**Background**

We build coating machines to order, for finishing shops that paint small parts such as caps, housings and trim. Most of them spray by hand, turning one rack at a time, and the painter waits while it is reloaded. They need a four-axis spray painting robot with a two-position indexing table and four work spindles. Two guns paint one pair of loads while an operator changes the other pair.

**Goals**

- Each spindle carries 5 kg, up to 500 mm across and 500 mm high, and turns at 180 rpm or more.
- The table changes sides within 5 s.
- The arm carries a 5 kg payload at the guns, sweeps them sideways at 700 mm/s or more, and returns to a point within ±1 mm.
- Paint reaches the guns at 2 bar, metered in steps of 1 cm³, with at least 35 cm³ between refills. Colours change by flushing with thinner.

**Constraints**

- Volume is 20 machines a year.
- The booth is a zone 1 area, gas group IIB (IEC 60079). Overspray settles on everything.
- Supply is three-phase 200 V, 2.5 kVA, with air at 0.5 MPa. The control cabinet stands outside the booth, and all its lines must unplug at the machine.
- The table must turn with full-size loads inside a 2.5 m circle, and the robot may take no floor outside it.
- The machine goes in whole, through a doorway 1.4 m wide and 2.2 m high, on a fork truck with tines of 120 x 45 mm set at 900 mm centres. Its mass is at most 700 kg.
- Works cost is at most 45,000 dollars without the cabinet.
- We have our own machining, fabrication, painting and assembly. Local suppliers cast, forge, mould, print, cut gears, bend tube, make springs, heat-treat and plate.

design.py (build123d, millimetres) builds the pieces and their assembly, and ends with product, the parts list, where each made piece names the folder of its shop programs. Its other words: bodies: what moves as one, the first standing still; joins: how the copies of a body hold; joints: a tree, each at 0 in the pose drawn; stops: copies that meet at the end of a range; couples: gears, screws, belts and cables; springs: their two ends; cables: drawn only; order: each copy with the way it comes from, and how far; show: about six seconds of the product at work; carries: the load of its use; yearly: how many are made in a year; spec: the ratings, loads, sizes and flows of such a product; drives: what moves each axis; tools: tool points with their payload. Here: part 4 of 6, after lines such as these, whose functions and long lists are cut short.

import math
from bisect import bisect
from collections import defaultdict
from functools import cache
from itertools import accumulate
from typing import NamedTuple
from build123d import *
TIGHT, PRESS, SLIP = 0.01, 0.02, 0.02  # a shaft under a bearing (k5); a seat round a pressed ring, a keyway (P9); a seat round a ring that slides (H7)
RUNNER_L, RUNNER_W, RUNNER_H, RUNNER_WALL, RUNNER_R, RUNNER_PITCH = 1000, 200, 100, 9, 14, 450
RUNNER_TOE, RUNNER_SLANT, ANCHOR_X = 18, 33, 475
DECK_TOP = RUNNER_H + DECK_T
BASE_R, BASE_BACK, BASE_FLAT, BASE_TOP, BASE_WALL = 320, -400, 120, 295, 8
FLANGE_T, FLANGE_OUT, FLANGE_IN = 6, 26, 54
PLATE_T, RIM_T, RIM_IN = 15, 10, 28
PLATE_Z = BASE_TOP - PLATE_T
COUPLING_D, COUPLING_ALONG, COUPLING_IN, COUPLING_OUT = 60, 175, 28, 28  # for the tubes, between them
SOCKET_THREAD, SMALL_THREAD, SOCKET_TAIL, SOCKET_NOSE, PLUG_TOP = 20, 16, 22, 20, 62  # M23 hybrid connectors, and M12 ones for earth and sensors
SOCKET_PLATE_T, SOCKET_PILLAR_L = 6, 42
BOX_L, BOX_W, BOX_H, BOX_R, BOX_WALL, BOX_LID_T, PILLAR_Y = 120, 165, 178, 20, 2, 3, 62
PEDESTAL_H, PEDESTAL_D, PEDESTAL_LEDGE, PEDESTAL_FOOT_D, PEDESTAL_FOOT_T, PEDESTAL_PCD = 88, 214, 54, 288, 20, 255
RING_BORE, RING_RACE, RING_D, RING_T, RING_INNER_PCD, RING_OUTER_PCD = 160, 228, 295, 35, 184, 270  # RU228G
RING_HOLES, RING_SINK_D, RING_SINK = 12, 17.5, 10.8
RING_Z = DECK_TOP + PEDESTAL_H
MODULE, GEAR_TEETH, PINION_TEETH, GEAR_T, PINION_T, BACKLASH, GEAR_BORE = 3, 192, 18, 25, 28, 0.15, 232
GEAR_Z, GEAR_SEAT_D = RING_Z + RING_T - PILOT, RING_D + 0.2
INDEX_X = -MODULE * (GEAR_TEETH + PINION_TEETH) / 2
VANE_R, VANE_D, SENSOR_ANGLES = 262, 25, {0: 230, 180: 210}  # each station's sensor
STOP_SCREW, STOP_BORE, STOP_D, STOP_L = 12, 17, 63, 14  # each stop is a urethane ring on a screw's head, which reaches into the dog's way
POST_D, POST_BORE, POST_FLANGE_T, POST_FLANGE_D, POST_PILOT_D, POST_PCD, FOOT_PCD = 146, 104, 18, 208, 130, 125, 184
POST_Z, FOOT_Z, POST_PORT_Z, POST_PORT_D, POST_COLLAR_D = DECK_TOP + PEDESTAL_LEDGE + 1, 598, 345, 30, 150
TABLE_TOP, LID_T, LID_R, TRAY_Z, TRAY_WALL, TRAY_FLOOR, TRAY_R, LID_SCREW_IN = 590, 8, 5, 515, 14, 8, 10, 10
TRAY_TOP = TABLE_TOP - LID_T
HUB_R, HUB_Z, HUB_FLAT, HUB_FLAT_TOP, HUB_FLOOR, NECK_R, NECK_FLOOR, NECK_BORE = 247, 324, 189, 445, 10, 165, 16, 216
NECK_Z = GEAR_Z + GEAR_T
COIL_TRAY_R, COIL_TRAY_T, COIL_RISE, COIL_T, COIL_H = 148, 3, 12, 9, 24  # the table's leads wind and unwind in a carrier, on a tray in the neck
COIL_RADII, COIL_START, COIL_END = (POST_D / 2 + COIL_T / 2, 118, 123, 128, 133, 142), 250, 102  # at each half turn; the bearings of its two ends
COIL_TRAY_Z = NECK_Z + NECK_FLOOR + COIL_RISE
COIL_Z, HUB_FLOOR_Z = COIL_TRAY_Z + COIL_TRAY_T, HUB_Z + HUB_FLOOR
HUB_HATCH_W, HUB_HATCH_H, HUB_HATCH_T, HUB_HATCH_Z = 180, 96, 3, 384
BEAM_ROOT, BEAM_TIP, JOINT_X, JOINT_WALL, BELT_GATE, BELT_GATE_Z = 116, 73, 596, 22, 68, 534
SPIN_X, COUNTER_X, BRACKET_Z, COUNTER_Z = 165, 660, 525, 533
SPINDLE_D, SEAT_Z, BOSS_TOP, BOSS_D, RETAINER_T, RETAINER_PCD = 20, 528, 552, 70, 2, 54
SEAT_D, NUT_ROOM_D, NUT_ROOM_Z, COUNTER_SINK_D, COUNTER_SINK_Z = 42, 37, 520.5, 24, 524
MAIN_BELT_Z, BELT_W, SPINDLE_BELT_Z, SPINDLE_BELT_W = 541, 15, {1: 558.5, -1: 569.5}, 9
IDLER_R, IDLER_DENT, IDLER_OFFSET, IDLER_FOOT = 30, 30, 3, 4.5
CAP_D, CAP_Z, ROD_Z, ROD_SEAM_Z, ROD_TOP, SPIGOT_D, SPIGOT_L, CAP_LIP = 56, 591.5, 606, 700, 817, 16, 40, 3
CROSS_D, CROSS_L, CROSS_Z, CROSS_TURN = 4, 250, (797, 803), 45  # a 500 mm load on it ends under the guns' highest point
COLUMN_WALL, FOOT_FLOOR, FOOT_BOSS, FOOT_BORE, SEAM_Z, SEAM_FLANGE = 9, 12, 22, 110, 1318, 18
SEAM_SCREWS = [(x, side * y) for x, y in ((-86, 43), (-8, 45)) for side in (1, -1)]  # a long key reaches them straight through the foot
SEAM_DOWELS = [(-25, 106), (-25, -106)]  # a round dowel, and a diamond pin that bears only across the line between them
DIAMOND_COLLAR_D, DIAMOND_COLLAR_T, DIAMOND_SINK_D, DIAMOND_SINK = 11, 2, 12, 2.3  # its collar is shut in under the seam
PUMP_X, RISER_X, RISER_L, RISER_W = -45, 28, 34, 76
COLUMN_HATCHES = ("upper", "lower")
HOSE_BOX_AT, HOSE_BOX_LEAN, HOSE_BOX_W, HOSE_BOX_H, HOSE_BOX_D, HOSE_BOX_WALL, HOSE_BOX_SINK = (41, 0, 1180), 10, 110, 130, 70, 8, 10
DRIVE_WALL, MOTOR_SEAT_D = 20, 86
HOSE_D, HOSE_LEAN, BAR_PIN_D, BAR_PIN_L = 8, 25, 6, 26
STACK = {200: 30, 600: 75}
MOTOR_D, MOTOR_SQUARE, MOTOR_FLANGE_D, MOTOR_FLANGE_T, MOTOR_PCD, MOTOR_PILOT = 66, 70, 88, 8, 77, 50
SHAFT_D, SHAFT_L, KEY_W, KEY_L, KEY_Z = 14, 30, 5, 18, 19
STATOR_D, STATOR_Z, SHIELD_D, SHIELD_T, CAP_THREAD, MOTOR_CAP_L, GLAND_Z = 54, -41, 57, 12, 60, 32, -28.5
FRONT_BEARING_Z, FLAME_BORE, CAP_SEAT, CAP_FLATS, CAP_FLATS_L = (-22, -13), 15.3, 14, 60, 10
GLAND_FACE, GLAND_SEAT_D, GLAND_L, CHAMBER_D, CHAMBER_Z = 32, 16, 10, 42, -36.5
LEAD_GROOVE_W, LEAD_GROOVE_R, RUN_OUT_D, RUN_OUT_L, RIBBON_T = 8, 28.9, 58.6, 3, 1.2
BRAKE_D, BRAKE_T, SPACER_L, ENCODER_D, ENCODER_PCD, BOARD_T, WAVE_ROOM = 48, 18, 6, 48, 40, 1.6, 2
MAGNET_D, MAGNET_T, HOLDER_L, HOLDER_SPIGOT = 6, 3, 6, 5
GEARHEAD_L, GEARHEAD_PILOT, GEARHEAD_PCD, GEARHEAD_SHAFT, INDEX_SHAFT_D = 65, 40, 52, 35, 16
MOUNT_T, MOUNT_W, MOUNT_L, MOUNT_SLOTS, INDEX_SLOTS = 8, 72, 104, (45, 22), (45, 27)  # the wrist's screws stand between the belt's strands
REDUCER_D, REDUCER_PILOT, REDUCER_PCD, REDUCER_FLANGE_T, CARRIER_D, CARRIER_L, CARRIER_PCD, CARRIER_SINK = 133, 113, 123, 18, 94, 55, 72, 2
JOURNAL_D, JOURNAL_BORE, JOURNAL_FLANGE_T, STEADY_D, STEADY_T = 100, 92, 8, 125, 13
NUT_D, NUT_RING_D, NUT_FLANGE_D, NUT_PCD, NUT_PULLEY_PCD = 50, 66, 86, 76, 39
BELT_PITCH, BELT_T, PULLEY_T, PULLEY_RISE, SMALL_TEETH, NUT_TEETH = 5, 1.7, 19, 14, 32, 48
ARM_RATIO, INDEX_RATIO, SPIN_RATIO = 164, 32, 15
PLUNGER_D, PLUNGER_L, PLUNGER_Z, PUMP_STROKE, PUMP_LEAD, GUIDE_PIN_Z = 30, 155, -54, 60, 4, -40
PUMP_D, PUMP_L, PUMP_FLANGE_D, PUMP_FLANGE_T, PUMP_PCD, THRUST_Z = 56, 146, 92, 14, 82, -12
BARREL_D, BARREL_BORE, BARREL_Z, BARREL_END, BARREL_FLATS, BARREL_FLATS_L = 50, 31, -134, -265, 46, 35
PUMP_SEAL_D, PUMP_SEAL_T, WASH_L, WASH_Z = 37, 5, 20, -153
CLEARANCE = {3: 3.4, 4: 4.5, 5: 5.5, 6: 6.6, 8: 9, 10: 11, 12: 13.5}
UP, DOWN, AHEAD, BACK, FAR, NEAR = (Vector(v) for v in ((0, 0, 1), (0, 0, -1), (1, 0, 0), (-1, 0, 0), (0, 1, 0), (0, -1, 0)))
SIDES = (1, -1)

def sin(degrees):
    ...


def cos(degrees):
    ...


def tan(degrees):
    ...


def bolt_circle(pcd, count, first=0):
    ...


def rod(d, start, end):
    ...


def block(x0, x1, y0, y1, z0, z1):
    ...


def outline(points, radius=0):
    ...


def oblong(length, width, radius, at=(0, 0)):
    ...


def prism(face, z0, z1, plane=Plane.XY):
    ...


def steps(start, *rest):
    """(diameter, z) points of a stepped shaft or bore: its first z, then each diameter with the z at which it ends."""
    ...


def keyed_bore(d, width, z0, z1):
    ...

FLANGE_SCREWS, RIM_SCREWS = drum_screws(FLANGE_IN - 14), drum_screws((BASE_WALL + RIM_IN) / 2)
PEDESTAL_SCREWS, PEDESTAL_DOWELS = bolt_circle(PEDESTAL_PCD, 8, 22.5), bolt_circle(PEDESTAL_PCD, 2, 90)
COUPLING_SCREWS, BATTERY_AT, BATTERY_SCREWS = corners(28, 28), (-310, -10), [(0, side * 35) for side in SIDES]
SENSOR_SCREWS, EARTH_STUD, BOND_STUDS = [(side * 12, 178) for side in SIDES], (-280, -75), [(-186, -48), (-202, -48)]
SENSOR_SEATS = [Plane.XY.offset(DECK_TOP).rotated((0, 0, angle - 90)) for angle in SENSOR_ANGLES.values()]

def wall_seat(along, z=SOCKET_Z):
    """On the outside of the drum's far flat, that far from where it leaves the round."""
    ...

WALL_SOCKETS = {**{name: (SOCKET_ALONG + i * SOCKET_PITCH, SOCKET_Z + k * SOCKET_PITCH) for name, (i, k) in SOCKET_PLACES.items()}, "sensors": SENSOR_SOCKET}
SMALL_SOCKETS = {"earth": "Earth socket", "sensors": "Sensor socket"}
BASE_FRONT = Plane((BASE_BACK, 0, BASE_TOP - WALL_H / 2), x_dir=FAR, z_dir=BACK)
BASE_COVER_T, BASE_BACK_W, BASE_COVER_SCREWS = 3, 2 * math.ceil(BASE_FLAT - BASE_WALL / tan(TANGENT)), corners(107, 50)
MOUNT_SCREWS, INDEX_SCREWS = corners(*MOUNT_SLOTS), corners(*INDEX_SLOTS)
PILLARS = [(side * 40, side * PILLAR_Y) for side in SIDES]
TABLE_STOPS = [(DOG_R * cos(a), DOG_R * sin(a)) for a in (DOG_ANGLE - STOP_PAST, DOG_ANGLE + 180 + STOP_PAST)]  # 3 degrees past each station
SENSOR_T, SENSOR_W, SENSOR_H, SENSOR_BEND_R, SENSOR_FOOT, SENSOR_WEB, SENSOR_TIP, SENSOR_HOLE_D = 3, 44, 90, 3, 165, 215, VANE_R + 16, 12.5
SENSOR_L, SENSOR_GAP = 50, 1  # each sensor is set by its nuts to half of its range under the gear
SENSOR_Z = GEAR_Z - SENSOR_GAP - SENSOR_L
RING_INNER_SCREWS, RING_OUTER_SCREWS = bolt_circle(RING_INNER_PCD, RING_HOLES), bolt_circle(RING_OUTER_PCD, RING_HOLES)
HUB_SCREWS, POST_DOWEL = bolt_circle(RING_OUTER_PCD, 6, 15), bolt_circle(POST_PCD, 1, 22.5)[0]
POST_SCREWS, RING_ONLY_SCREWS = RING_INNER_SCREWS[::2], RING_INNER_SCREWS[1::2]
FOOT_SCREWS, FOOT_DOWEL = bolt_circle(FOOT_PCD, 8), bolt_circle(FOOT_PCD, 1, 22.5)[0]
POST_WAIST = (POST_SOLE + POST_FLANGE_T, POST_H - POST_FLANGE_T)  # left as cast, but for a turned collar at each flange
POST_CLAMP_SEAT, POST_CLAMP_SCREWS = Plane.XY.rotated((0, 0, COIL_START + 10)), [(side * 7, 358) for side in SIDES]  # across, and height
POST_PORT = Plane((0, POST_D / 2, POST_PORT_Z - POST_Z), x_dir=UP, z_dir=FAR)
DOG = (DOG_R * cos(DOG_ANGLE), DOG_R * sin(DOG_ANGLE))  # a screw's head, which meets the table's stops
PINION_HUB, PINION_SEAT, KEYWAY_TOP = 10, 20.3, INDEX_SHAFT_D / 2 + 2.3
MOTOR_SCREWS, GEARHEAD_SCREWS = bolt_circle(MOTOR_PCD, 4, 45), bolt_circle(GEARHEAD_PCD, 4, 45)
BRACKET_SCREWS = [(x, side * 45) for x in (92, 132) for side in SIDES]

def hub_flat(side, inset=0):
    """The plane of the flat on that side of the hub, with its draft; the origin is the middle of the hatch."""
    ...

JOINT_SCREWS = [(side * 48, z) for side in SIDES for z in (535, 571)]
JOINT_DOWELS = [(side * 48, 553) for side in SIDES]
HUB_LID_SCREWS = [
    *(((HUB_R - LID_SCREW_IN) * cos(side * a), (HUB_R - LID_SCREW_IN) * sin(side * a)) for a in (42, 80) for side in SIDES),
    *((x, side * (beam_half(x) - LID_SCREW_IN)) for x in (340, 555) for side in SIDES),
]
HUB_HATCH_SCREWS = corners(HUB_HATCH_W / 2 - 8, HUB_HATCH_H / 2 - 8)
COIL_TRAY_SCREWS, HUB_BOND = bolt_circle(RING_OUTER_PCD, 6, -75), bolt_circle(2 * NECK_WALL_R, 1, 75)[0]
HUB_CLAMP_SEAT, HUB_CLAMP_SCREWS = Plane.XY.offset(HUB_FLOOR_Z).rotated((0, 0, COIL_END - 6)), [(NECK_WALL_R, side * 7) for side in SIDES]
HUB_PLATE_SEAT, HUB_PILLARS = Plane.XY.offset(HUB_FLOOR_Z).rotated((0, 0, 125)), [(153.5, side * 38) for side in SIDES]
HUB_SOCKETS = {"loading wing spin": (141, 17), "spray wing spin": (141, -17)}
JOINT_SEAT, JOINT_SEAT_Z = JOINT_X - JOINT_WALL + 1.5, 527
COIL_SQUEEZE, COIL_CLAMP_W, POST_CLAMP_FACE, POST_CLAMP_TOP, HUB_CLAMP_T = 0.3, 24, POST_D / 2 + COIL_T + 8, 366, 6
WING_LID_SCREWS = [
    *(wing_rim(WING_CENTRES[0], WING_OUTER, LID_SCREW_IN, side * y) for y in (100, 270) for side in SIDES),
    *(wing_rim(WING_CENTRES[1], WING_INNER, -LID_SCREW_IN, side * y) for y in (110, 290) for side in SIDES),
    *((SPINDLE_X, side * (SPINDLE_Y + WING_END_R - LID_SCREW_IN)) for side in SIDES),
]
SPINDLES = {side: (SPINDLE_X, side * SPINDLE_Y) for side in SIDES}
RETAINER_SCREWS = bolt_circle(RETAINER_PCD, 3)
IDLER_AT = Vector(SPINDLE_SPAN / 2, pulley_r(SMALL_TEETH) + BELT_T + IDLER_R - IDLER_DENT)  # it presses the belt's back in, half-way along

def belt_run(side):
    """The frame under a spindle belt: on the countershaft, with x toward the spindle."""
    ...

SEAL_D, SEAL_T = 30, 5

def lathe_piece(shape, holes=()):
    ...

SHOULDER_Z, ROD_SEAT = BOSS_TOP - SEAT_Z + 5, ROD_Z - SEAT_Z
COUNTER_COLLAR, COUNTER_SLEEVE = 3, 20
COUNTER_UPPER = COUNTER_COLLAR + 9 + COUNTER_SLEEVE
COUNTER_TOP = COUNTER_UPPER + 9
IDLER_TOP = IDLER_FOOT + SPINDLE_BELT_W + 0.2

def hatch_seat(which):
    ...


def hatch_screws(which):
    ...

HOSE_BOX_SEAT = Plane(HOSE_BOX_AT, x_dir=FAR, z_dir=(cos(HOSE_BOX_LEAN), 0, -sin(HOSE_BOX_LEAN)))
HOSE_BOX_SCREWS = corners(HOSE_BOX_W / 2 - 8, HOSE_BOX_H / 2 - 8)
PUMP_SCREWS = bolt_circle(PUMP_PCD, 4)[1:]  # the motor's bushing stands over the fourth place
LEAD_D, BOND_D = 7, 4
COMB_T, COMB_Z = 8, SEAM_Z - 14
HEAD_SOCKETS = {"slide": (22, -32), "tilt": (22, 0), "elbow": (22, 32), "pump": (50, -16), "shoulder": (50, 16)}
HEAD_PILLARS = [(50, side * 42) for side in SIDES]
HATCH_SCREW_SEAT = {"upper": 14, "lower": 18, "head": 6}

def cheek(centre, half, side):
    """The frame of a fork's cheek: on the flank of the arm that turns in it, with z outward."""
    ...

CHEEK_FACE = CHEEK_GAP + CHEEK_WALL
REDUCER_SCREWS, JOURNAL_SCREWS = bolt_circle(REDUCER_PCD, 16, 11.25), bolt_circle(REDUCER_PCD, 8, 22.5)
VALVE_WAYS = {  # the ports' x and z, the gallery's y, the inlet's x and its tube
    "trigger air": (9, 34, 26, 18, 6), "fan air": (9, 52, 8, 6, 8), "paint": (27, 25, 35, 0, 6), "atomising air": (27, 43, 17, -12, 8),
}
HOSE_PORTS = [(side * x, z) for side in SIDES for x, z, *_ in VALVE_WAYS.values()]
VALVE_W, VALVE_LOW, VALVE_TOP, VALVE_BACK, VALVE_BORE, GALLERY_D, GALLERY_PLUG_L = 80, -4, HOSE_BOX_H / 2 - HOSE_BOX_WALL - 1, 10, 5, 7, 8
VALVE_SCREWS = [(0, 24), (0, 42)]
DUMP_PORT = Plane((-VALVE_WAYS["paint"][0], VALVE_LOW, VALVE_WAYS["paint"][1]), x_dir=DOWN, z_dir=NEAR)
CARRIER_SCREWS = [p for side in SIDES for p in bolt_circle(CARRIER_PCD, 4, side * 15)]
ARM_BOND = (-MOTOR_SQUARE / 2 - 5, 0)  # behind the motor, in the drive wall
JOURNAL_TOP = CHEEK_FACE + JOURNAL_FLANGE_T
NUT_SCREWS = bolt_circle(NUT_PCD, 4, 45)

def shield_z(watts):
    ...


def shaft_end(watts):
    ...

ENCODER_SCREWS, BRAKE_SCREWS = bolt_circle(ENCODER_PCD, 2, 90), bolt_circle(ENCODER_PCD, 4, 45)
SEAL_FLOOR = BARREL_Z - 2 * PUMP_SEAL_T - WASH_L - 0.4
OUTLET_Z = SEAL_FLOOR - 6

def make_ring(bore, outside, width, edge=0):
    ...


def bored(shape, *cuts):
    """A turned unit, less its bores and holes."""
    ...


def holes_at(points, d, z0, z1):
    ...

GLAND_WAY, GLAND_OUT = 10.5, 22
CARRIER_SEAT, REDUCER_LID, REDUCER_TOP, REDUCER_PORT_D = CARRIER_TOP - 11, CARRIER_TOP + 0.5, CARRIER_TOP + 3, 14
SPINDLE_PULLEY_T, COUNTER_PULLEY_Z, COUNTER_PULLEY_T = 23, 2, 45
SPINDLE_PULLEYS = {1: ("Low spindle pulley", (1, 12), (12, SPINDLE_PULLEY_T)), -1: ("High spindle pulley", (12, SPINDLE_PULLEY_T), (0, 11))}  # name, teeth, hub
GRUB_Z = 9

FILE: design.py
def make_nut_ring():
    inner = steps(-38, (NUT_D + 0.1, -26.05), (NUT_D + 6.1, -5.95), (NUT_D + 0.1, 7))
    return bored((steps(-38, (NUT_RING_D - 0.02, 0), (NUT_FLANGE_D, 7)), inner), *holes_at(NUT_SCREWS, CLEARANCE[4], 0, 7))


THRUST_SEAT = PUMP_FLANGE_T - THRUST_Z  # from the motor's face


def make_pump_screw():
    return bored((steps(6, (25, THRUST_SEAT - 12), (25 + TIGHT, THRUST_SEAT), (29, THRUST_SEAT + 3), (24, 34), (12, 139)),), keyed_bore(SHAFT_D, KEY_W, 6, SHAFT_L + 1))


TUBE_PORTS = [(0, 0), *bolt_circle(38, 8)]  # paint in the middle


def make_tube_coupling():
    with BuildPart() as shell:
        add([prism(oblong(72, 72, 6), 0, 4), rod(COUPLING_D, (0, 0, -COUPLING_IN), (0, 0, COUPLING_OUT))])
        rib = block(COUPLING_D / 2 - 7, COUPLING_D / 2, -2, 2, 8, COUPLING_OUT)  # keys the plug
        add(rod(COUPLING_D - 8, (0, 0, 8), (0, 0, COUPLING_OUT)).cut(rib), mode=Mode.SUBTRACT)
        add([*holes_at(COUPLING_SCREWS, CLEARANCE[5], 0, 4), *holes_at(TUBE_PORTS[:1], 8, -COUPLING_IN, 8), *holes_at(TUBE_PORTS[1:], 4, -COUPLING_IN, 8)], mode=Mode.SUBTRACT)
    return shell.part


BATTERY_L, BATTERY_H = 60, 24


def make_battery():
    with BuildPart() as pack:
        add([prism(oblong(36, BATTERY_L, 4), 0, BATTERY_H), prism(oblong(14, BATTERY_L + 20, 4), 0, 3)])
        add(holes_at(BATTERY_SCREWS, CLEARANCE[4], 0, 3), mode=Mode.SUBTRACT)
    return pack.part


PORT_WAYS = [(-8, LEAD_D), (0, LEAD_D), (7.5, BOND_D)]  # height from the middle of the port and of the carrier, and diameter
COIL_MIDDLE = 12.5


def make_post_grommet():
    return bored((steps(-18, (POST_PORT_D + 1, -2)),), *(rod(d, (z, 0, -18), (z, 0, 0)) for z, d in PORT_WAYS))


# The carrier is a spiral of half circles, 1980 long. A half turn of the table draws it in from 2.5 turns to 3; it would lie tight on the post at 3.25
COIL_ARCS = [  # centre's y, radius, first bearing, sweep
    (0, COIL_RADII[0], COIL_START, 270 - COIL_START),
    *(((b - a) / 2 * (-1) ** k, (a + b) / 2, 270 + 180 * k, 180) for k, (a, b) in enumerate(zip(COIL_RADII, COIL_RADII[1:]))),
    (0, COIL_RADII[-1], 90, COIL_END - 90),
]


def make_cable_carrier():
    with BuildSketch() as section:
        with Locations((0, COIL_H / 2)):
            RectangleRounded(COIL_T, COIL_H, 1.5)
        for z, d in PORT_WAYS:
            with Locations((0, COIL_MIDDLE + z)):
                Circle(d / 2 + 0.1, mode=Mode.SUBTRACT)
    with BuildPart() as carrier:
        for y, r, first, turn in COIL_ARCS:
            start = Plane((r * cos(first), y + r * sin(first), 0), x_dir=(cos(first), sin(first), 0), z_dir=(sin(first), -cos(first), 0))
            revolve(section.face().moved(start.location), Axis((0, y, 0), UP), turn)
    return carrier.part


def make_table_stop():
    return make_ring(STOP_BORE, STOP_D, STOP_L)


BOND_OUT, BOND_H = 9, 12


def make_bond_lug():
    with BuildPart() as lug:
        add([rod(8, (0, 0, 0), (0, 0, 1)), block(0, BOND_OUT, -2.5, 2.5, 0, 1), rod(6, (BOND_OUT, 0, 0), (BOND_OUT, 0, BOND_H))])
        add([rod(4.3, (0, 0, 0), (0, 0, 1)), rod(BOND_D, (BOND_OUT, 0, BOND_H - 6), (BOND_OUT, 0, BOND_H))], mode=Mode.SUBTRACT)
    return lug.part


def make_earth_lug():
    with BuildPart() as lug:
        add([rod(12, (0, 0, 0), (0, 0, 1)), block(0, 13, -3, 3, 0, 1), rod(6.6, (10, 0, 3.3), (20, 0, 3.3))])
        add([rod(6.4, (0, 0, 0), (0, 0, 1)), rod(4, (14, 0, 3.3), (20, 0, 3.3))], mode=Mode.SUBTRACT)
    return lug.part


PILLAR_L = BOX_H - BOX_LID_T


def hexagon(flats, z0, z1):
    return prism(outline(bolt_circle(flats / cos(30), 6, 30)), z0, z1)


def hex_part(flats, z0, z1, adds=(), cuts=()):
    with BuildPart() as piece:
        add([hexagon(flats, z0, z1), *adds])
        if cuts:
            add(list(cuts), mode=Mode.SUBTRACT)
    return piece.part


def make_pillar():
    return hex_part(10, 0, PILLAR_L, [rod(5, (0, 0, -10), (0, 0, 0))], [rod(3, (0, 0, PILLAR_L - 12), (0, 0, PILLAR_L))])


def make_hub_pillar():
    return hex_part(10, 0, SOCKET_PILLAR_L, [rod(5, (0, 0, -10), (0, 0, 0))], [rod(5, (0, 0, SOCKET_PILLAR_L - 12), (0, 0, SOCKET_PILLAR_L))])


def make_head_pillar():
    return hex_part(10, 0, SOCKET_PILLAR_L, cuts=[rod(5, (0, 0, z), (0, 0, z + 12)) for z in (0, SOCKET_PILLAR_L - 12)])


def make_table_sensor():
    return lathe_piece((steps(0, (12, SENSOR_L)), steps(0, (4.2, 6), (0, SENSOR_L))))


def make_weld_nut():
    return hex_part(19, 0, 10, cuts=[rod(12, (0, 0, 0), (0, 0, 10))])


def make_thin_nut():
    return hex_part(18, 0, 6, cuts=[rod(12, (0, 0, 0), (0, 0, 6))])


def make_locknut(d, outside, width):
    notch = block(outside / 2 - 2, outside, -2, 2, 0, width)
    return bored((steps(0, (outside, width)), steps(0, (d, width)), 0.3), *[notch.rotate(Axis.Z, a) for a in (0, 90, 180, 270)])


FITTING_L = 22


def make_fitting(tube=HOSE_D):
    return hex_part(12, 0, 5, [rod(8, (0, 0, -6), (0, 0, 0)), rod(12, (0, 0, 5), (0, 0, FITTING_L - 3)), rod(11, (0, 0, 5), (0, 0, FITTING_L))],
                    [rod(4, (0, 0, -6), (0, 0, 8)), rod(tube, (0, 0, 8), (0, 0, FITTING_L))])


OUTLET_WAY, OUTLET_REACH, WASH_WAY, WASH_REACH, INLET_L, INLET_PITCH, INLET_TUBES = 16, 18, 9, 14, 34, 16, (10, 6)


def make_wash_elbow():
    return hex_part(8, 0, WASH_WAY + 4, [rod(5, (0, 0, -4), (0, 0, 0)), rod(7.5, (0, 0, WASH_WAY), (WASH_REACH, 0, WASH_WAY))],
                    [rod(2.5, (0, 0, -4), (0, 0, WASH_WAY + 1.5)), rod(2.4, (0, 0, WASH_WAY), (WASH_REACH, 0, WASH_WAY))])


def make_outlet_valve():
    return hex_part(17, 0, 24, [rod(10, (0, 0, -6), (0, 0, 0)), rod(11, (0, 0, OUTLET_WAY), (OUTLET_REACH, 0, OUTLET_WAY))],
                    [rod(4, (0, 0, -6), (0, 0, OUTLET_WAY + 2)), rod(3.8, (0, 0, OUTLET_WAY), (OUTLET_REACH, 0, OUTLET_WAY))])


def make_inlet_valve():
    ports = [(-side * INLET_PITCH / 2, d) for side, d in zip(SIDES, INLET_TUBES)]
    return hex_part(32, 0, 24, [rod(16, (0, 0, -10), (0, 0, 0)), *(rod(d + 5, (x, 0, 24), (x, 0, INLET_L)) for x, d in ports)],
                    [rod(8, (0, 0, -10), (0, 0, 6)), rod(INLET_PITCH + 10, (0, 0, 6), (0, 0, 12)), *(rod(d - 2, (x, 0, 12), (x, 0, INLET_L)) for x, d in ports)])


DUMP_TUBES, DUMP_REACH = {"dump": (14, 6), "pilot": (34, 4)}, 18  # height on the valve, and diameter


def make_dump_valve():
    """Its needle and piston are not drawn."""
    nuts = [rod(d + 5, (0, 0, z), (DUMP_REACH, 0, z)) for z, d in DUMP_TUBES.values()]
    return hex_part(17, 0, 6, [rod(10, (0, 0, -8), (0, 0, 0)), rod(20, (0, 0, 6), (0, 0, 42)), *nuts],
                    [rod(4, (0, 0, -8), (0, 0, 6)), *(rod(d - 2, (3, 0, z), (DUMP_REACH, 0, z)) for z, d in DUMP_TUBES.values())])


# ---------------------------------------------------------------- putting it together

# Screws and nuts go in with medium thread locker, and the threads of guns and pump with solvent-proof sealant

places, bodies, fasteners = defaultdict(list), defaultdict(list, frame=[]), {}
joins, joints, couples, drives, stops, springs, cables = [], [], [], [], [], [], []
bushings, plugs, tails, lugs = {}, {}, {}, {}  # where leads end: body, point and, but for the sockets' tails, the way out
SCREW_KINDS = {"Screw": "ISO4762", "Sunk screw": "ISO10642", "Cover screw": "ISO10642", "Hatch screw": "ISO4762", "Button screw": "ISO7380", "Set screw": "ISO4026"}


def frame(origin, z=UP, x=AHEAD):
    return Plane(Vector(origin), x_dir=x, z_dir=z)


def level(z, at=(0, 0), turn=0):
    return frame((*at, z), x=(cos(turn), sin(turn), 0))


def moved(plane, x=0, y=0, z=0):
    return frame(plane.from_local_coords((x, y, z)), plane.z_dir, plane.x_dir)


def reverse(plane):
    return frame(plane.origin, -plane.z_dir, plane.x_dir)


def mirrored(points):
    """The same places, seen from the reversed plane."""
    return [(x, -y) for x, y in points]


def within(plane, local):
    return Plane(plane.location * local.location)


def put(piece, body, plane=Plane.XY):
    places[piece].append(plane.location)
    bodies[body].append(f"{piece}-{len(places[piece])}")
    return bodies[body][-1]


def copies(piece, shape):
    return [place * shape for place in places[piece]]


def fit(names, way, travel=60):
    return {"put": [names] if isinstance(names, str) else names, "from": way, "travel": travel}


def lead_in(names, *path):
    return {"put": [names] if isinstance(names, str) else names, "path": list(path)}


def group(name, first, *rest):
    return {"group": name, "steps": [{"put": [first]}, *rest]}


def join(how, one, *others):
    joins.extend([one, other, how] for other in others)


def hinge(name, on, plane, limits=None):
    joints.append({"name": name, "type": "hinge", "on": on, "moves": name, "at": plane.origin, "axis": plane.z_dir, **({"range": limits} if limits else {})})


def slide(name, on, plane, limits, **more):
    joints.append({"name": name, "type": "slide", "on": on, "moves": name, "at": plane.origin, "axis": plane.z_dir, "range": limits, **more})


def screws(kind, size, length, body, plane, points=((0, 0),)):
    """The step that drives screws into the plane, on which their heads bear."""
    piece = f"{kind} M{size}x{length}"
    fasteners[piece] = {"bought": f"{SCREW_KINDS[kind]} M{size}x{length}", **({"finish": WHITE} if kind in ("Cover screw", "Hatch screw") else {})}
    return fit([put(piece, body, moved(plane, *p)) for p in points], plane.z_dir, length + 5)


def one_by_one(step, paths):
    """The same copies, each by a way of its own."""
    return [lead_in(name, *path) for name, path in zip(step["put"], paths)]


def dowels(d, length, body, plane, points, tight_in):
    piece = f"Dowel {d}x{length}"
    fasteners[piece] = {"bought": f"ISO2338 {d}x{length}"}
    pins = [put(piece, body, moved(plane, *p)) for p in points]
    join("press", tight_in, *pins)
    return fit(pins, plane.z_dir, length + 10)


def cross_pin(d, length, body, plane, z, tight_in):
    """Along the plane's x, through its z axis."""
    piece = f"Spring pin {d}x{length}"
    fasteners[piece] = {"bought": f"spring pin ISO 8752 {d} x {length}", "material": "stainless steel", "grams": round(d * d * length / 256, 1)}
    pin = put(piece, body, frame(plane.from_local_coords((-length / 2, 0, z)), plane.x_dir, plane.z_dir))
    join("press", tight_in, pin)
    return fit(pin, plane.x_dir, length + 10)


def lay(d, finish, *points):
    """A cable along (body, point) corners, each rounded to a little over three diameters. A (body, point."""
    points = [(body, Vector(p), *way) for body, p, *way in points]
    through = [[points[0][0], points[0][1], (points[1][1] - points[0][1]).normalized()]]
    for (_, before, *_), (body, corner, *way), (_, after, *_) in zip(points, points[1:], points[2:]):
        if way:
            through.append([body, corner, *way])
            continue
        come, go = (corner - before).normalized(), (after - corner).normalized()
        reach = max(3.15 * d * tan(come.get_angle(go) / 2), d / 2)
        through += [[body, corner - come * reach, come], [body, corner + go * reach, go]]
    through.append([*points[-1], (points[-1][1] - points[-2][1]).normalized()][:3])
    cables.append({"d": d, "finish": finish, "through": through})


def on(body, *points):
    return [(body, p) for p in points]


def bearing(number, plane, inner_body, outer_body):
    return [put(f"Bearing {number} inner ring", inner_body, plane), put(f"Bearing {number} outer ring", outer_body, plane)]


def bond(name, body, plane):
    """The end of a bonding lead, on a land that is left bare of paint."""
    lugs[name] = (body, plane.from_local_coords((BOND_OUT, 0, BOND_H - 4)), plane.z_dir)
    return [fit(put("Bond washer", body, plane), plane.z_dir, 10), fit(put("Bond lug", body, plane.offset(0.5)), plane.z_dir, 20), screws("Screw", 4, 8, body, plane.offset(1.5))]


def slotted(body, plane, points):
    """Screws a motor's or gearhead's plate down through its slots."""
    washers = [put("Washer M5", body, moved(plane, *p, MOUNT_T)) for p in points]
    return [fit(washers, plane.z_dir, 10), screws("Screw", 5, 16, body, plane.offset(MOUNT_T + 1), points)]


def socket_plate(piece, body, plane, sockets):
    """The steps that build a plate with its sockets, and the step that plugs the motors in."""
    seats = {name: moved(plane, *p, SOCKET_PLATE_T) for name, p in sockets.items()}
    tails.update({name: (body, seat.offset(-SOCKET_TAIL).origin) for name, seat in seats.items()})
    plugs.update({name: (body, seat.offset(PLUG_TOP).origin, UP) for name, seat in seats.items()})
    return ([put(piece, body, plane), fit([put("Motor socket", body, seat) for seat in seats.values()], UP, 30)],
            fit([put("Motor plug", body, seat) for seat in seats.values()], UP, 15))


def servo(name, watts, body, plane, braked=False, outlet=(0, 0, -1)):
    """Builds a motor aside as the group "<name> motor". outlet: the way its lead leaves, in the motor's frame."""
    rotor, size, rear = f"{name} rotor", "Short" if watts == 200 else "Long", plane.offset(shield_z(watts))
    out, back, lid = plane.z_dir, -plane.z_dir, rear.offset(-SHIELD_T)
    case, stator = put(f"{size} motor case", body, plane), put(f"Stator {watts} W", body, plane.offset(STATOR_Z))
    shaft, key = put(f"{size} motor shaft", rotor, plane), put("Motor key", rotor, plane)
    magnets = put(f"Rotor magnets {watts} W", rotor, plane.offset(STATOR_Z - STACK[watts]))
    holder, button = put("Magnet holder", rotor, plane.offset(shaft_end(watts))), put("Encoder magnet", rotor, plane.offset(shaft_end(watts) - HOLDER_L))
    front_bearing, rear_bearing = bearing(6002, plane.offset(FRONT_BEARING_Z[0]), rotor, body), bearing(6001, rear.offset(-8), rotor, body)
    shield, wave, board = put("Motor shield", body, rear), put("Wave washer", body, rear.offset(-8 - WAVE_ROOM)), lid.offset(-BRAKE_T - SPACER_L)
    gland = frame(plane.from_local_coords((GLAND_FACE, 0, GLAND_Z)), plane.x_dir, plane.from_local_coords(outlet) - plane.origin)
    bushings[name] = (body, gland.from_local_coords((GLAND_OUT, 0, GLAND_WAY)), gland.x_dir)
    join("glue", case, stator, front_bearing[1])
    join("glue", shaft, magnets)
    join("glue", holder, button)
    join("press", shaft, key, holder, front_bearing[0], rear_bearing[0])
    join("press", case, shield)
    brake = [fit([put("Brake body", body, lid), put("Brake disc", rotor, lid)], back), screws("Screw", 3, 25, body, reverse(lid.offset(-BRAKE_T)), BRAKE_SCREWS)] if braked else []
    step = group(
        f"{name} motor", case, fit(stator, back, 130),
        group(rotor, shaft, fit(magnets, back, 130), fit(front_bearing, out), fit(rear_bearing, back), fit(holder, back, 20), fit(button, back, 10)),
        fit(f"@{rotor}", back, 200), group(f"{name} shield", shield, fit(wave, out, 20)), fit(f"@{name} shield", back), *brake,
        fit([put("Spacer 6" if braked else "Spacer 24", body, moved(board, *p)) for p in ENCODER_SCREWS], back, 40),
        fit(put("Encoder board", body, board.offset(-BOARD_T)), back, 20),
        screws("Button screw", 3, 12 if braked else 30, body, reverse(board.offset(-BOARD_T)), ENCODER_SCREWS),
        fit(put("Motor cap", body, lid), back), fit(put("Motor bushing", body, gland), plane.x_dir, 20), fit(key, plane.x_dir, 50))
    hinge(rotor, body, plane)
    mouth, cross, groove, beside = GLAND_FACE - GLAND_L, CHAMBER_Z - 1, (STATOR_D / 2 + LEAD_GROOVE_R) / 2, BRAKE_D / 2 + RIBBON_T
    ribbon = [*(plane.from_local_coords(p) for p in ((mouth, 1, GLAND_Z), (17, 1, GLAND_Z), (17, 0, cross), (groove, 0, cross))),
              rear.from_local_coords((groove, 0, 1)), rear.from_local_coords((beside, 0, -6)), *(board.from_local_coords(p) for p in ((beside, 0, 3), (21, 0, 1.5)))]
    lay(RIBBON_T, "black rubber", *on(body, *ribbon))  # seven cores, side by side
    lay(2.5, "black rubber", *on(body, *(plane.from_local_coords(p) for p in ((mouth, -2.5, GLAND_Z), (16.5, -7, GLAND_Z - 2), (12, -14, STATOR_Z + 2.5)))))
    return step, [stator, magnets]


def motor_screws(body, plane, length=16):
    return screws("Screw", 5, length, body, reverse(plane.offset(-MOTOR_FLANGE_T)), MOTOR_SCREWS)


def gear_motor(name, ratio, body, plane, mount, turn=0, phase=0, **motor):
    """A 200 W motor on a planetary gearhead and its plate: the steps, the output shaft, and the stator and rotor."""
    unit, output, flange = "Index gearhead" if name == "index" else f"Gearhead {ratio}", f"{name} output", within(plane, level(-GEARHEAD_L, turn=turn))
    step, by = servo(name, 200, body, flange, **motor)
    parts = [put(f"{unit} housing", body, plane), put(f"{unit} output", output, within(plane, level(0, turn=phase))), put(f"{unit} input", f"{name} rotor", flange.offset(GEARHEAD_L))]
    hinge(output, body, plane)
    couples.append({"follows": f"{name} rotor", "drive": output, "ratio": ratio, "between": [parts[2], parts[1]], "unit": True})
    return [{"put": parts}, step, fit(f"@{name} motor", -plane.z_dir), motor_screws(body, flange), fit(put(mount, body, plane), plane.z_dir),
            screws("Screw", 5, 16, body, plane.offset(MOUNT_T), GEARHEAD_SCREWS)], parts[1], by


def keyed_pulley(piece, body, plane, bore, grub_z=GRUB_Z):
    wheel = put(piece, body, plane)
    grub = screws("Set screw", 4, 10, body, frame(plane.from_local_coords((0, bore / 2 + 10, grub_z)), plane.y_dir, plane.x_dir))
    return wheel, [fit(wheel, plane.z_dir, 110), lead_in(grub["put"], plane.y_dir * 26, plane.z_dir * 60)]


def belt(piece, body, plane, follows, drive, wheels):
    loop = put(piece, body, plane)
    couples.append({"follows": follows, "drive": drive, "between": wheels, "belt": loop})
    return {"put": [loop], "in_place": "threaded"}  # an endless belt is laid round one pulley, slid over the other and then tightened


def build_base():
    deck, floor = put("Deck", "frame", level(RUNNER_H)), level(DECK_TOP)
    runners = [put("Runner", "frame", level(0, (0, k * RUNNER_PITCH))) for k in (-1, 0, 1)]
    flange, wall = put("Base flange", "frame", floor), put("Base wall", "frame", floor.offset(FLANGE_T))
    back = put("Base back", "frame", BASE_FRONT.offset(-BASE_WALL))
    rim, pedestal = put("Base rim", "frame", level(PLATE_Z - RIM_T)), put("Pedestal", "frame", floor)
    nuts = {runner: [put("Weld nut", "frame", level(RUNNER_WALL, (end * ANCHOR_X, side * RUNNER_PITCH))) for end in SIDES] for side, runner in zip((-1, 1), runners[::2])}
    join("weld", deck, *runners)  # stitched fillet welds
    for runner, pair in nuts.items():  # for levelling screws
        join("weld", runner, *pair)
    join("weld", wall, flange, back, rim)
    join("weld", back, flange, rim)
    stud, battery, coupling, sensors = moved(floor, *EARTH_STUD), moved(floor, *BATTERY_AT), wall_seat(COUPLING_ALONG), []
    sockets = [put(SMALL_SOCKETS.get(name, "Supply socket"), "frame", wall_seat(*at)) for name, at in WALL_SOCKETS.items()]
    for station, seat in zip(SENSOR_ANGLES, SENSOR_SEATS):
        shelf = moved(seat, 0, VANE_R, SENSOR_H)
        sensors += [group(f"sensor {station}", put("Sensor bracket", "frame", seat), fit(put("Table sensor", "frame", shelf.offset(SENSOR_Z - shelf.origin.Z)), UP),
                          fit(put("Sensor nut", "frame", shelf), UP), fit(put("Sensor nut", "frame", shelf.offset(-SENSOR_T - 6)), DOWN, 30)),
                    fit(f"@sensor {station}", UP, 220), screws("Screw", 5, 12, "frame", seat.offset(SENSOR_T), SENSOR_SCREWS)]
    return [
        group("skid", deck, fit(runners, DOWN), fit([nut for pair in nuts.values() for nut in pair], UP, 20)), {"put": ["@skid"]},
        group("drum", flange, fit(wall, UP), fit(rim, UP), fit(back, BACK)), fit("@drum", UP),
        screws("Screw", 8, 20, "frame", floor.offset(FLANGE_T), FLANGE_SCREWS),
        fit(sockets, coupling.z_dir, 30), fit(put("Tube coupling", "frame", coupling), coupling.z_dir), screws("Screw", 5, 12, "frame", coupling.offset(4), COUPLING_SCREWS),
        *(step for name, at in zip(("deck to table", "deck to arm"), BOND_STUDS) for step in bond(name, "frame", level(DECK_TOP, at, 90))),
        fit(put("Toothed washer", "frame", stud), UP, 10), fit(put("Earth lug", "frame", stud.offset(0.7)), UP, 10), screws("Screw", 6, 12, "frame", stud.offset(1.7)),
        fit(put("Battery", "frame", battery), UP, 220), screws("Screw", 4, 12, "frame", battery.offset(3), BATTERY_SCREWS), *sensors,
        fit(pedestal, UP, 220), dowels(8, 36, "frame", level(DECK_TOP - 17), PEDESTAL_DOWELS, deck),
        screws("Screw", 12, 35, "frame", floor.offset(PEDESTAL_FOOT_T), PEDESTAL_SCREWS),
        dowels(8, 24, "frame", level(DECK_TOP + PEDESTAL_LEDGE - 12), [POST_DOWEL], pedestal),
    ]

def build_index():
    gear, rings = put("Table gear", "index", level(GEAR_Z)), [put("Slewing ring inner", "frame", level(RING_Z)), put("Slewing ring outer", "index", level(RING_Z))]
    face, lid_plane = frame((INDEX_X, 0, PLATE_Z), DOWN), level(BASE_TOP + PILLAR_L, (INDEX_X, 0))
    mesh = 180 / PINION_TEETH
    motor, _, by = gear_motor("index", INDEX_RATIO, "frame", face, "Index plate", turn=-90, phase=mesh, braked=True, outlet=(0, 0, 1))
    hub, top = within(frame((INDEX_X, 0, GEAR_Z + GEAR_T + 1), DOWN), level(0, turn=mesh)), level(BASE_TOP, (INDEX_X, 0))
    pinion = put("Pinion", "index output", hub)
    box, lid = put("Motor box", "frame", top), put("Motor box lid", "frame", lid_plane)
    post, grommet = put("Post", "frame", level(POST_Z)), put("Post grommet", "frame", within(level(POST_Z), POST_PORT))
    cores = screws("Screw", STOP_SCREW, 14, "frame", reverse(level(PLATE_Z)), mirrored(TABLE_STOPS))
    buffers = [put("Table stop", "frame", level(PLATE_Z - STOP_L, p)) for p in TABLE_STOPS]
    for core, buffer in zip(cores["put"], buffers):
        join("press", core, buffer)
    join("weld", box, lid)
    join("press", post, grommet)
    hinge("index", "frame", level(RING_Z), [0, 180])
    couples.append({"follows": "index output", "drive": "index", "ratio": GEAR_TEETH / PINION_TEETH, "between": [pinion, gear]})
    drives.append({"joint": "index", "by": by, "rated": 195, "peak": 470, "speed": 52, "brake": True})
    return [
        group("table bearing", gear, fit(rings, DOWN), screws("Screw", 10, 40, "index", reverse(level(RING_Z + RING_SINK)), RING_OUTER_SCREWS),
              screws("Screw", 12, 20, "index", level(GEAR_Z + GEAR_T), [DOG])),
        fit("@table bearing", UP, 120), screws("Screw", 10, 40, "frame", level(RING_Z + RING_T - RING_SINK), RING_ONLY_SCREWS),
        group("post", post, fit(grommet, FAR, 25), dowels(8, 24, "frame", level(FOOT_Z - 14), [FOOT_DOWEL], post)), fit("@post", UP, 120),
        *one_by_one(screws("Screw", 10, 70, "frame", level(POST_Z + POST_WAIST[0]), POST_SCREWS), [(UP * 75, Vector(p) / 2, UP * 350) for p in POST_SCREWS]),
        {"group": "index drive", "steps": [*motor, fit(pinion, DOWN), fit(put("Washer 18", "index output", hub.offset(PINION_SEAT)), DOWN, 20),
                                           screws("Screw", 5, 12, "index output", hub.offset(PINION_SEAT + 1.6))]},
        group("base top", put("Base top", "frame", level(PLATE_Z)), fit("@index drive", DOWN, 220),
              fit([put("Thick washer", "frame", moved(top, *p)) for p in INDEX_SCREWS], UP, 10), screws("Screw", 6, 25, "frame", top.offset(3), INDEX_SCREWS),
              cores, fit(buffers, DOWN, 20)),
        fit("@base top", UP, 400), screws("Cover screw", 6, 25, "frame", level(BASE_TOP), RIM_SCREWS),
        fit(put("Base cover", "frame", BASE_FRONT.offset(-BASE_COVER_T)), BACK, 20), screws("Cover screw", 4, 8, "frame", BASE_FRONT, BASE_COVER_SCREWS),
        fit([put("Box pillar", "frame", moved(top, *p)) for p in PILLARS], UP, 20),
        group("motor box", box, fit(lid, UP)), fit("@motor box", UP, 200), screws("Cover screw", 3, 12, "frame", lid_plane.offset(BOX_LID_T), PILLARS),
    ]


def build_spindle(name, plane, side):
    """The steps on the bench, the steps once the lid is on, the pulley, and the seal."""
    shaft, key = put("Spindle shaft", name, plane), put("Spindle key", name, plane)
    lower, upper = bearing(7004, plane, name, "index"), bearing(7004, plane.offset(12), name, "index")  # back to back
    kind, _, hub = SPINDLE_PULLEYS[side]
    wheel, wheel_steps = keyed_pulley(kind, name, plane.offset(SHOULDER_Z), SPINDLE_D, sum(hub) / 2)
    top = moved(plane, z=BOSS_TOP - SEAT_Z)
    seat = frame(top.origin, x=AHEAD * math.copysign(1, top.origin.X))
    cap, stem = put("Spindle cap", name, plane.offset(CAP_Z - SEAT_Z)), put("Spindle rod", name, plane.offset(ROD_SEAT))
    arms = [(put("Cross rod", name, frame(plane.offset(z - SEAT_Z).origin, way, UP)), way) for way, z in zip((plane.x_dir, plane.y_dir), CROSS_Z)]
    seal = put("Spindle seal", "index", plane.offset(TABLE_TOP - SEAL_T - SEAT_Z))
    join("press", shaft, key, lower[0], upper[0])
    join("glue", stem, *(arm for arm, _ in arms))  # retaining compound
    hinge(name, "index", plane)
    bench = [group(name, shaft, fit(upper, DOWN), fit(lower, DOWN), fit(put("Spindle locknut", name, plane.offset(-6)), DOWN, 20)), fit(f"@{name}", UP, 80),
             fit(put("Bearing retainer", "index", seat), UP, 110), screws("Button screw", 4, 10, "index", seat.offset(RETAINER_T), RETAINER_SCREWS),
             lead_in(key, plane.x_dir * 8, UP * 50), *wheel_steps]
    later = [fit(seal, UP, 70), fit(cap, UP, 70), group(f"{name} jig", stem, *(fit(arm, way, 150) for arm, way in arms)), fit(f"@{name} jig", UP),
             cross_pin(4, 20, name, plane, ROD_SEAT + SPIGOT_L / 2, stem)]
    return bench, later, wheel, seal


def build_wing(name, turn):
    """One half of the table: spin drive, wing, countershaft, two spindles and the lids."""
    half = level(0, turn=turn)
    out, counter, leader = half.x_dir, f"{name} countershaft", f"{name} spin"
    face, post = moved(half, SPIN_X, 0, BRACKET_Z), moved(half, COUNTER_X, 0, COUNTER_Z)
    motor, _, by = gear_motor(leader, SPIN_RATIO, "index", face, "Spin bracket", turn=90 - turn, outlet=(0, 0, 1))
    drive_wheel, wheel_steps = keyed_pulley("Drive pulley", f"{leader} output", face.offset(PULLEY_RISE), SHAFT_D)
    wing, stud, drum = put("Wing", "index", half), put("Counter stud", "index", post), put("Counter pulley", counter, post.offset(COUNTER_PULLEY_Z))
    lower, upper = bearing(6002, post.offset(COUNTER_COLLAR), "index", counter), bearing(6002, post.offset(COUNTER_UPPER), "index", counter)
    join("press", stud, lower[0], upper[0])
    join("press", drum, lower[1], upper[1])
    hinge(counter, "index", post)
    bench = [group(counter, drum, fit(lower, DOWN), fit(stud, DOWN), fit(put("Counter sleeve", "index", post.offset(COUNTER_UPPER - COUNTER_SLEEVE)), UP), fit(upper, UP),
                   fit(put("Washer 18", "index", post.offset(COUNTER_TOP)), UP, 20), screws("Button screw", 5, 10, "index", post.offset(COUNTER_TOP + 1.6))),
             fit(f"@{counter}", UP), screws("Screw", 8, 20, "index", reverse(moved(half, COUNTER_X, 0, COUNTER_SINK_Z)))]
    lid, last, belts = put("Wing lid", "index", half.offset(TRAY_TOP)), [], []
    for side, spindle in zip(SIDES, (leader, f"{name} second spindle")):
        first, later, wheel, seal = build_spindle(spindle, within(half, level(SEAT_Z, SPINDLES[side], 90 + side * CROSS_TURN)), side)
        roller, run = f"{spindle} idler", within(half, belt_run(side))
        axle = moved(run, IDLER_AT.X, side * IDLER_AT.Y)
        foot = moved(axle, IDLER_OFFSET, 0, -IDLER_FOOT)
        peg, rings = put("Idler stud", "index", axle.offset(-IDLER_FOOT)), bearing(6002, axle, "index", roller)
        tyre = put("Idler roller", roller, axle)
        join("press", peg, rings[0])
        join("press", tyre, rings[1])
        join("press", lid, seal)  # its rubber rim is 0.2 over the seat; drawn at the seat's size
        hinge(roller, "index", axle)
        belts.append(belt("Spindle belt", "index", *((run, counter, spindle, [drum, wheel]) if side > 0 else (reverse(run.offset(SPINDLE_BELT_W)), spindle, counter, [wheel, drum]))))
        belts += [group(roller, tyre, fit(rings, DOWN, 30), fit(peg, DOWN, 30)), lead_in(f"@{roller}", run.y_dir * (side * 6), UP * 50),
                  screws("Button screw", 5, 25, "index", foot.offset(IDLER_TOP))]
        bench += first
        last += later
    joint = frame(half.from_local_coords((JOINT_X, 0, 0)), out, half.y_dir)
    drives.append({"joint": leader, "by": by, "rated": 8.5, "peak": 26, "speed": 1200, "brake": False})
    return [
        {"group": f"{name} spin drive", "steps": [*motor, *wheel_steps]}, fit(f"@{name} spin drive", UP, 280), *slotted("index", face, BRACKET_SCREWS),
        group(name, wing, *bench, dowels(6, 24, "index", reverse(joint.offset(12)), mirrored(JOINT_DOWELS), wing)), fit(f"@{name}", out),
        screws("Screw", 8, 40, "index", reverse(joint.offset(JOINT_SEAT - JOINT_X)), mirrored(JOINT_SCREWS)),
        belt("Main belt", "index", moved(half, SPIN_X, 0, MAIN_BELT_Z), f"{leader} output", counter, [drive_wheel, drum]), *belts,
        fit(lid, UP, 80), screws("Cover screw", 4, 16, "index", half.offset(TABLE_TOP), WING_LID_SCREWS), *last,
        fit(put("Hub lid", "index", half.offset(TRAY_TOP)), UP), screws("Cover screw", 4, 16, "index", half.offset(TABLE_TOP), HUB_LID_SCREWS),
    ]


def build_table():
    halves, pillars = [level(COIL_TRAY_Z, turn=turn) for turn in (0, 180)], HUB_PLATE_SEAT.offset(SOCKET_PILLAR_L)
    carrier, inner, outer = put("Cable carrier", "index", level(COIL_Z)), put("Post clamp", "frame", POST_CLAMP_SEAT), put("Hub clamp", "index", HUB_CLAMP_SEAT)
    sockets, plugging = socket_plate("Hub socket plate", "index", pillars, HUB_SOCKETS)
    through_hatch = [(UP * 14, AHEAD * (30 - plugs[name][1].X), DOWN * 45, FAR * 200) for name in HUB_SOCKETS]
    join("clamp", outer, carrier)
    springs.append({"copy": carrier, "from": ["frame", POST_CLAMP_SEAT.from_local_coords((COIL_RADII[0], 0, COIL_Z + COIL_H))],
                    "to": ["index", HUB_CLAMP_SEAT.from_local_coords((COIL_RADII[-1], 0, COIL_Z + COIL_H - HUB_FLOOR_Z))]})
    return [fit(put("Hub", "index"), UP, 400), screws("Screw", 10, 35, "index", level(NECK_Z + NECK_FLOOR), HUB_SCREWS),
            fit([put("Tray spacer", "index", level(COIL_TRAY_Z - COIL_RISE, p)) for p in COIL_TRAY_SCREWS], UP, 20),
            *(lead_in(put("Coil tray", "index", half), UP * 250, half.x_dir * 76, UP * 80) for half in halves),
            screws("Sunk screw", 4, 25, "index", level(COIL_Z), COIL_TRAY_SCREWS), {"put": [carrier], "in_place": "wound"},
            lead_in(inner, POST_CLAMP_SEAT.x_dir * 5, UP * 100, POST_CLAMP_SEAT.x_dir * 40, UP * 250),
            screws("Screw", 4, 25, "frame", frame(POST_CLAMP_SEAT.x_dir * POST_CLAMP_FACE, POST_CLAMP_SEAT.x_dir, POST_CLAMP_SEAT.y_dir), POST_CLAMP_SCREWS),
            fit(outer, UP), screws("Screw", 4, 12, "index", HUB_CLAMP_SEAT.offset(HUB_CLAMP_T), HUB_CLAMP_SCREWS),
            *bond("table", "index", level(HUB_FLOOR_Z, HUB_BOND, 165)),
            fit([put("Hub pillar", "index", moved(HUB_PLATE_SEAT, *p)) for p in HUB_PILLARS], UP, 20), group("hub sockets", *sockets), fit("@hub sockets", UP, 250),
            screws("Screw", 5, 16, "index", pillars.offset(SOCKET_PLATE_T), HUB_PILLARS), *build_wing("spray wing", 0), *build_wing("loading wing", 180),
            *one_by_one(plugging, through_hatch)]


def build_pump():
    top = level(SEAM_Z, (PUMP_X, 0))
    face, ram = reverse(top.offset(PUMP_FLANGE_T)), top.offset(PLUNGER_Z)
    motor, by = servo("pump", 200, "frame", face)
    screw, nut, plunger = put("Pump screw", "pump rotor", face), put("Pump nut", "pump", ram.offset(-30)), put("Plunger", "pump", ram)
    body, barrel, wash = put("Pump body", "frame", top), put("Pump barrel", "frame", top), put("Wash ring", "frame", top.offset(SEAL_FLOOR + PUMP_SEAL_T))
    seals = [put("Plunger seal", "frame", top.offset(SEAL_FLOOR + rise)) for rise in (0, PUMP_SEAL_T + WASH_L)]
    thrust = bearing(6005, top.offset(THRUST_Z), "pump rotor", "frame")
    pin = screws("Screw", 5, 6, "pump", frame(ram.from_local_coords((PLUNGER_D / 2, 0, GUIDE_PIN_Z)), AHEAD, UP))
    join("glue", plunger, nut)  # retaining compound; the delivery stroke bears on the shoulder
    join("press", screw, thrust[0])
    join("press", barrel, *seals)  # each outer lip is sprung against the seat; drawn at the seat's size
    slide("pump", "frame", ram, [-PUMP_STROKE / 2, PUMP_STROKE / 2])
    stops.extend({"joint": "pump", "at": side * PUMP_STROKE / 2, "between": [pin["put"][0], body]} for side in SIDES)
    couples.append({"follows": "pump rotor", "drive": "pump", "ratio": 360 / PUMP_LEAD, "between": [screw, nut], "unit": True})
    drives.append({"joint": "pump", "by": by, "rated": 850, "peak": 2500, "speed": 40, "brake": False})
    return [
        group("pump", body, group("pump drive", plunger, fit([screw, nut], UP, 130), fit(thrust, UP, 30), fit(put("Pump locknut", "pump rotor", top), UP, 20)),
              fit("@pump drive", UP, 220), pin, fit(put("Thrust ring", "frame", top), UP, 20), motor, fit("@pump motor", UP), motor_screws("frame", face, 20),
              group("barrel", barrel, fit(seals[0], UP, 40), fit(wash, UP, 40), fit(seals[1], UP, 20)), fit("@barrel", DOWN, 90),
              fit(put("Inlet valve", "frame", reverse(top.offset(BARREL_END))), DOWN, 20)),
        fit("@pump", UP, 340), screws("Screw", 5, 25, "frame", top.offset(PUMP_FLANGE_T), PUMP_SCREWS),
    ]


OUTLET = frame((PUMP_X - BARREL_FLATS / 2, 0, SEAM_Z + OUTLET_Z), BACK, NEAR)
WASH_PORTS = {side: frame((PUMP_X, side * BARREL_FLATS / 2, SEAM_Z + WASH_Z), FAR * side, DOWN) for side in SIDES}


def hatch_steps(which):
    seat = hatch_seat(which)
    return [fit(put(f"{which.capitalize()} hatch", "frame", seat), seat.z_dir),
            screws("Hatch screw", 4, 25 if which in COLUMN_HATCHES else 16, "frame", seat.offset(HATCH_SCREW_SEAT[which]), hatch_screws(which))]


def build_head():
    """The steps that put the socket plate into the head, and those that plug the motors in."""
    floor = level(SEAM_Z + SEAM_FLANGE)
    sockets, plugging = socket_plate("Head socket plate", "frame", floor.offset(SOCKET_PILLAR_L), HEAD_SOCKETS)
    through_hatch = [(UP * 14, AHEAD * (77 - x), DOWN * 12, hatch_seat("head").z_dir * 130, NEAR * 400) for x, _ in HEAD_SOCKETS.values()]
    return group("head", put("Column head", "frame"),
                 group("head sockets", *sockets, fit([put("Head pillar", "frame", moved(floor, *p)) for p in HEAD_PILLARS], DOWN, 20),
                       screws("Screw", 5, 16, "frame", floor.offset(SOCKET_PILLAR_L + SOCKET_PLATE_T), HEAD_PILLARS)),
                 lead_in("@head sockets", UP * 55, hatch_seat("head").z_dir * 130),
                 screws("Sunk screw", 5, 25, "frame", reverse(level(SEAM_Z)), HEAD_PILLARS)), one_by_one(plugging, through_hatch)


def build_column(head):
    """Column, pump and head are joined on the bench and set on the post; the hub's hatches give the way to the foot's screws."""
    column, comb, seat = put("Column", "frame"), put("Cable comb", "frame", level(COMB_Z)), HOSE_BOX_SEAT
    through_hatches = [(DOWN * 200, Vector((20, 110) if y > 1 else (math.copysign(50, x), -110)) - (x, y), FAR * (200 if y > 1 else -200)) for x, y in FOOT_SCREWS]
    pins = level(SEAM_Z - 12)
    diamond = put("Diamond pin 8x24", "frame", moved(pins, *SEAM_DOWELS[1], DIAMOND_COLLAR_T - DIAMOND_SINK))
    join("press", column, comb, diamond)
    return [
        group("column", column, fit(comb, UP, 30), *build_pump(), dowels(8, 24, "frame", pins, SEAM_DOWELS[:1], column), fit(diamond, UP, 34), head, fit("@head", UP, 180),
              {**screws("Screw", 8, 30, "frame", reverse(level(SEAM_Z - SEAM_FLANGE)), SEAM_SCREWS), "travel": SEAM_Z - FOOT_Z + 20},
              lead_in(put("Outlet valve", "frame", OUTLET), BACK * 14, UP * 45, BACK * 100),
              *(lead_in(put("Wash elbow", "frame", port), port.z_dir * 12, UP * 30, BACK * 140) for port in WASH_PORTS.values())),
        fit("@column", UP), *one_by_one(screws("Screw", 10, 35, "frame", reverse(level(FOOT_Z - POST_FLANGE_T)), mirrored(FOOT_SCREWS)), through_hatches),
        *(step for side in SIDES for step in (fit(put("Hub hatch", "index", hub_flat(side).offset(-HUB_HATCH_T)), hub_flat(side).z_dir, 80),
                                               screws("Cover screw", 3, 10, "index", hub_flat(side), HUB_HATCH_SCREWS))),
        group("hose box", put("Hose box", "frame", seat), build_valve_block(), fit("@valve block", -seat.z_dir, 90),
              screws("Cover screw", 4, 16, "frame", seat.offset(HOSE_BOX_D), VALVE_SCREWS), fit([put("Hose fitting", "frame", hose_port(*p)) for p in HOSE_PORTS], seat.y_dir, 20)),
        fit("@hose box", seat.z_dir), screws("Screw", 5, 70, "frame", seat.offset(HOSE_BOX_D - HOSE_BOX_SINK), HOSE_BOX_SCREWS),
        *(step for which in COLUMN_HATCHES for step in hatch_steps(which)),
    ]


def block_inlet(use):
    _, _, y, x, _ = VALVE_WAYS[use]
    return reverse(moved(HOSE_BOX_SEAT, x, y, VALVE_BACK))


def build_valve_block():
    seat, dump = HOSE_BOX_SEAT, within(HOSE_BOX_SEAT, DUMP_PORT)
    ends = [put("Gallery plug", "frame", within(seat, frame((VALVE_W / 2, y, z), AHEAD, UP))) for _, z, y, *_ in VALVE_WAYS.values()]
    inlets = [put("Hose fitting" if tube == HOSE_D else "Tube fitting", "frame", block_inlet(use)) for use, (*_, tube) in VALVE_WAYS.items()]
    return group("valve block", put("Valve block", "frame", seat), fit(ends, seat.x_dir, 15), fit(put("Dump valve", "frame", dump), dump.z_dir, 20), fit(inlets, -seat.z_dir, 20))


def hose_port(x, z):
    return frame(HOSE_BOX_SEAT.from_local_coords((x, VALVE_TOP, z)), HOSE_BOX_SEAT.y_dir, FAR)


def build_arm_joint(name, centre, half, fork, parent, sign):
    """Shoulder and elbow are alike: motor and reducer's carrier on the upper arm, reducer's case and journal on the fork."""
    near, far = cheek(centre, half, -1), cheek(centre, half, 1)
    face = frame(near.offset(-DRIVE_WALL).origin, NEAR, DOWN)
    motor, by = servo(name, 600, "shoulder", face, braked=True)
    unit = [put("Reducer case", fork, near), put("Reducer carrier", "shoulder", near), put("Reducer input", f"{name} rotor", face)]
    journal, rings = put("Journal", fork, far), bearing(6820, far.offset(-STEADY_T), fork, "shoulder")
    caps = [put("Reducer plug", fork, moved(near, *p)) for p in CARRIER_SCREWS]
    join("press", unit[0], *caps)
    join("press", "Upper arm-1", rings[1])
    # Toward the column, each joint's limit depends on the other's angle, and the controller keeps the links apart; the widest range is listed
    hinge(name, parent, frame(centre, FAR), [-45, 45] if name == "shoulder" else [-60, 60])
    couples.append({"follows": f"{name} rotor", "drive": name, "ratio": sign * ARM_RATIO, "between": [unit[2], unit[0]], "unit": True})
    rated, speed = (265, 60) if name == "shoulder" else (245, 90)  # the motor's 1.91 N m x 164 x 0.85, and the reducer's rating at 15 rpm
    drives.append({"joint": name, "by": by, "rated": rated, "peak": 612, "speed": speed, "brake": True})
    return rings, [
        fit(unit, NEAR, 90), screws("Screw", 5, 30, fork, near.offset(CHEEK_FACE + REDUCER_FLANGE_T), REDUCER_SCREWS),
        screws("Screw", 8, 60, "shoulder", near.offset(CARRIER_SEAT), CARRIER_SCREWS), fit(caps, NEAR, 10),
        motor, fit(f"@{name} motor", FAR, 340), motor_screws("shoulder", face, 20), *bond(name, "shoulder", frame(face.origin + AHEAD * ARM_BOND[0], FAR, DOWN)),
    ], [fit(journal, FAR, 100), screws("Screw", 5, 20, fork, far.offset(JOURNAL_TOP), JOURNAL_SCREWS)]
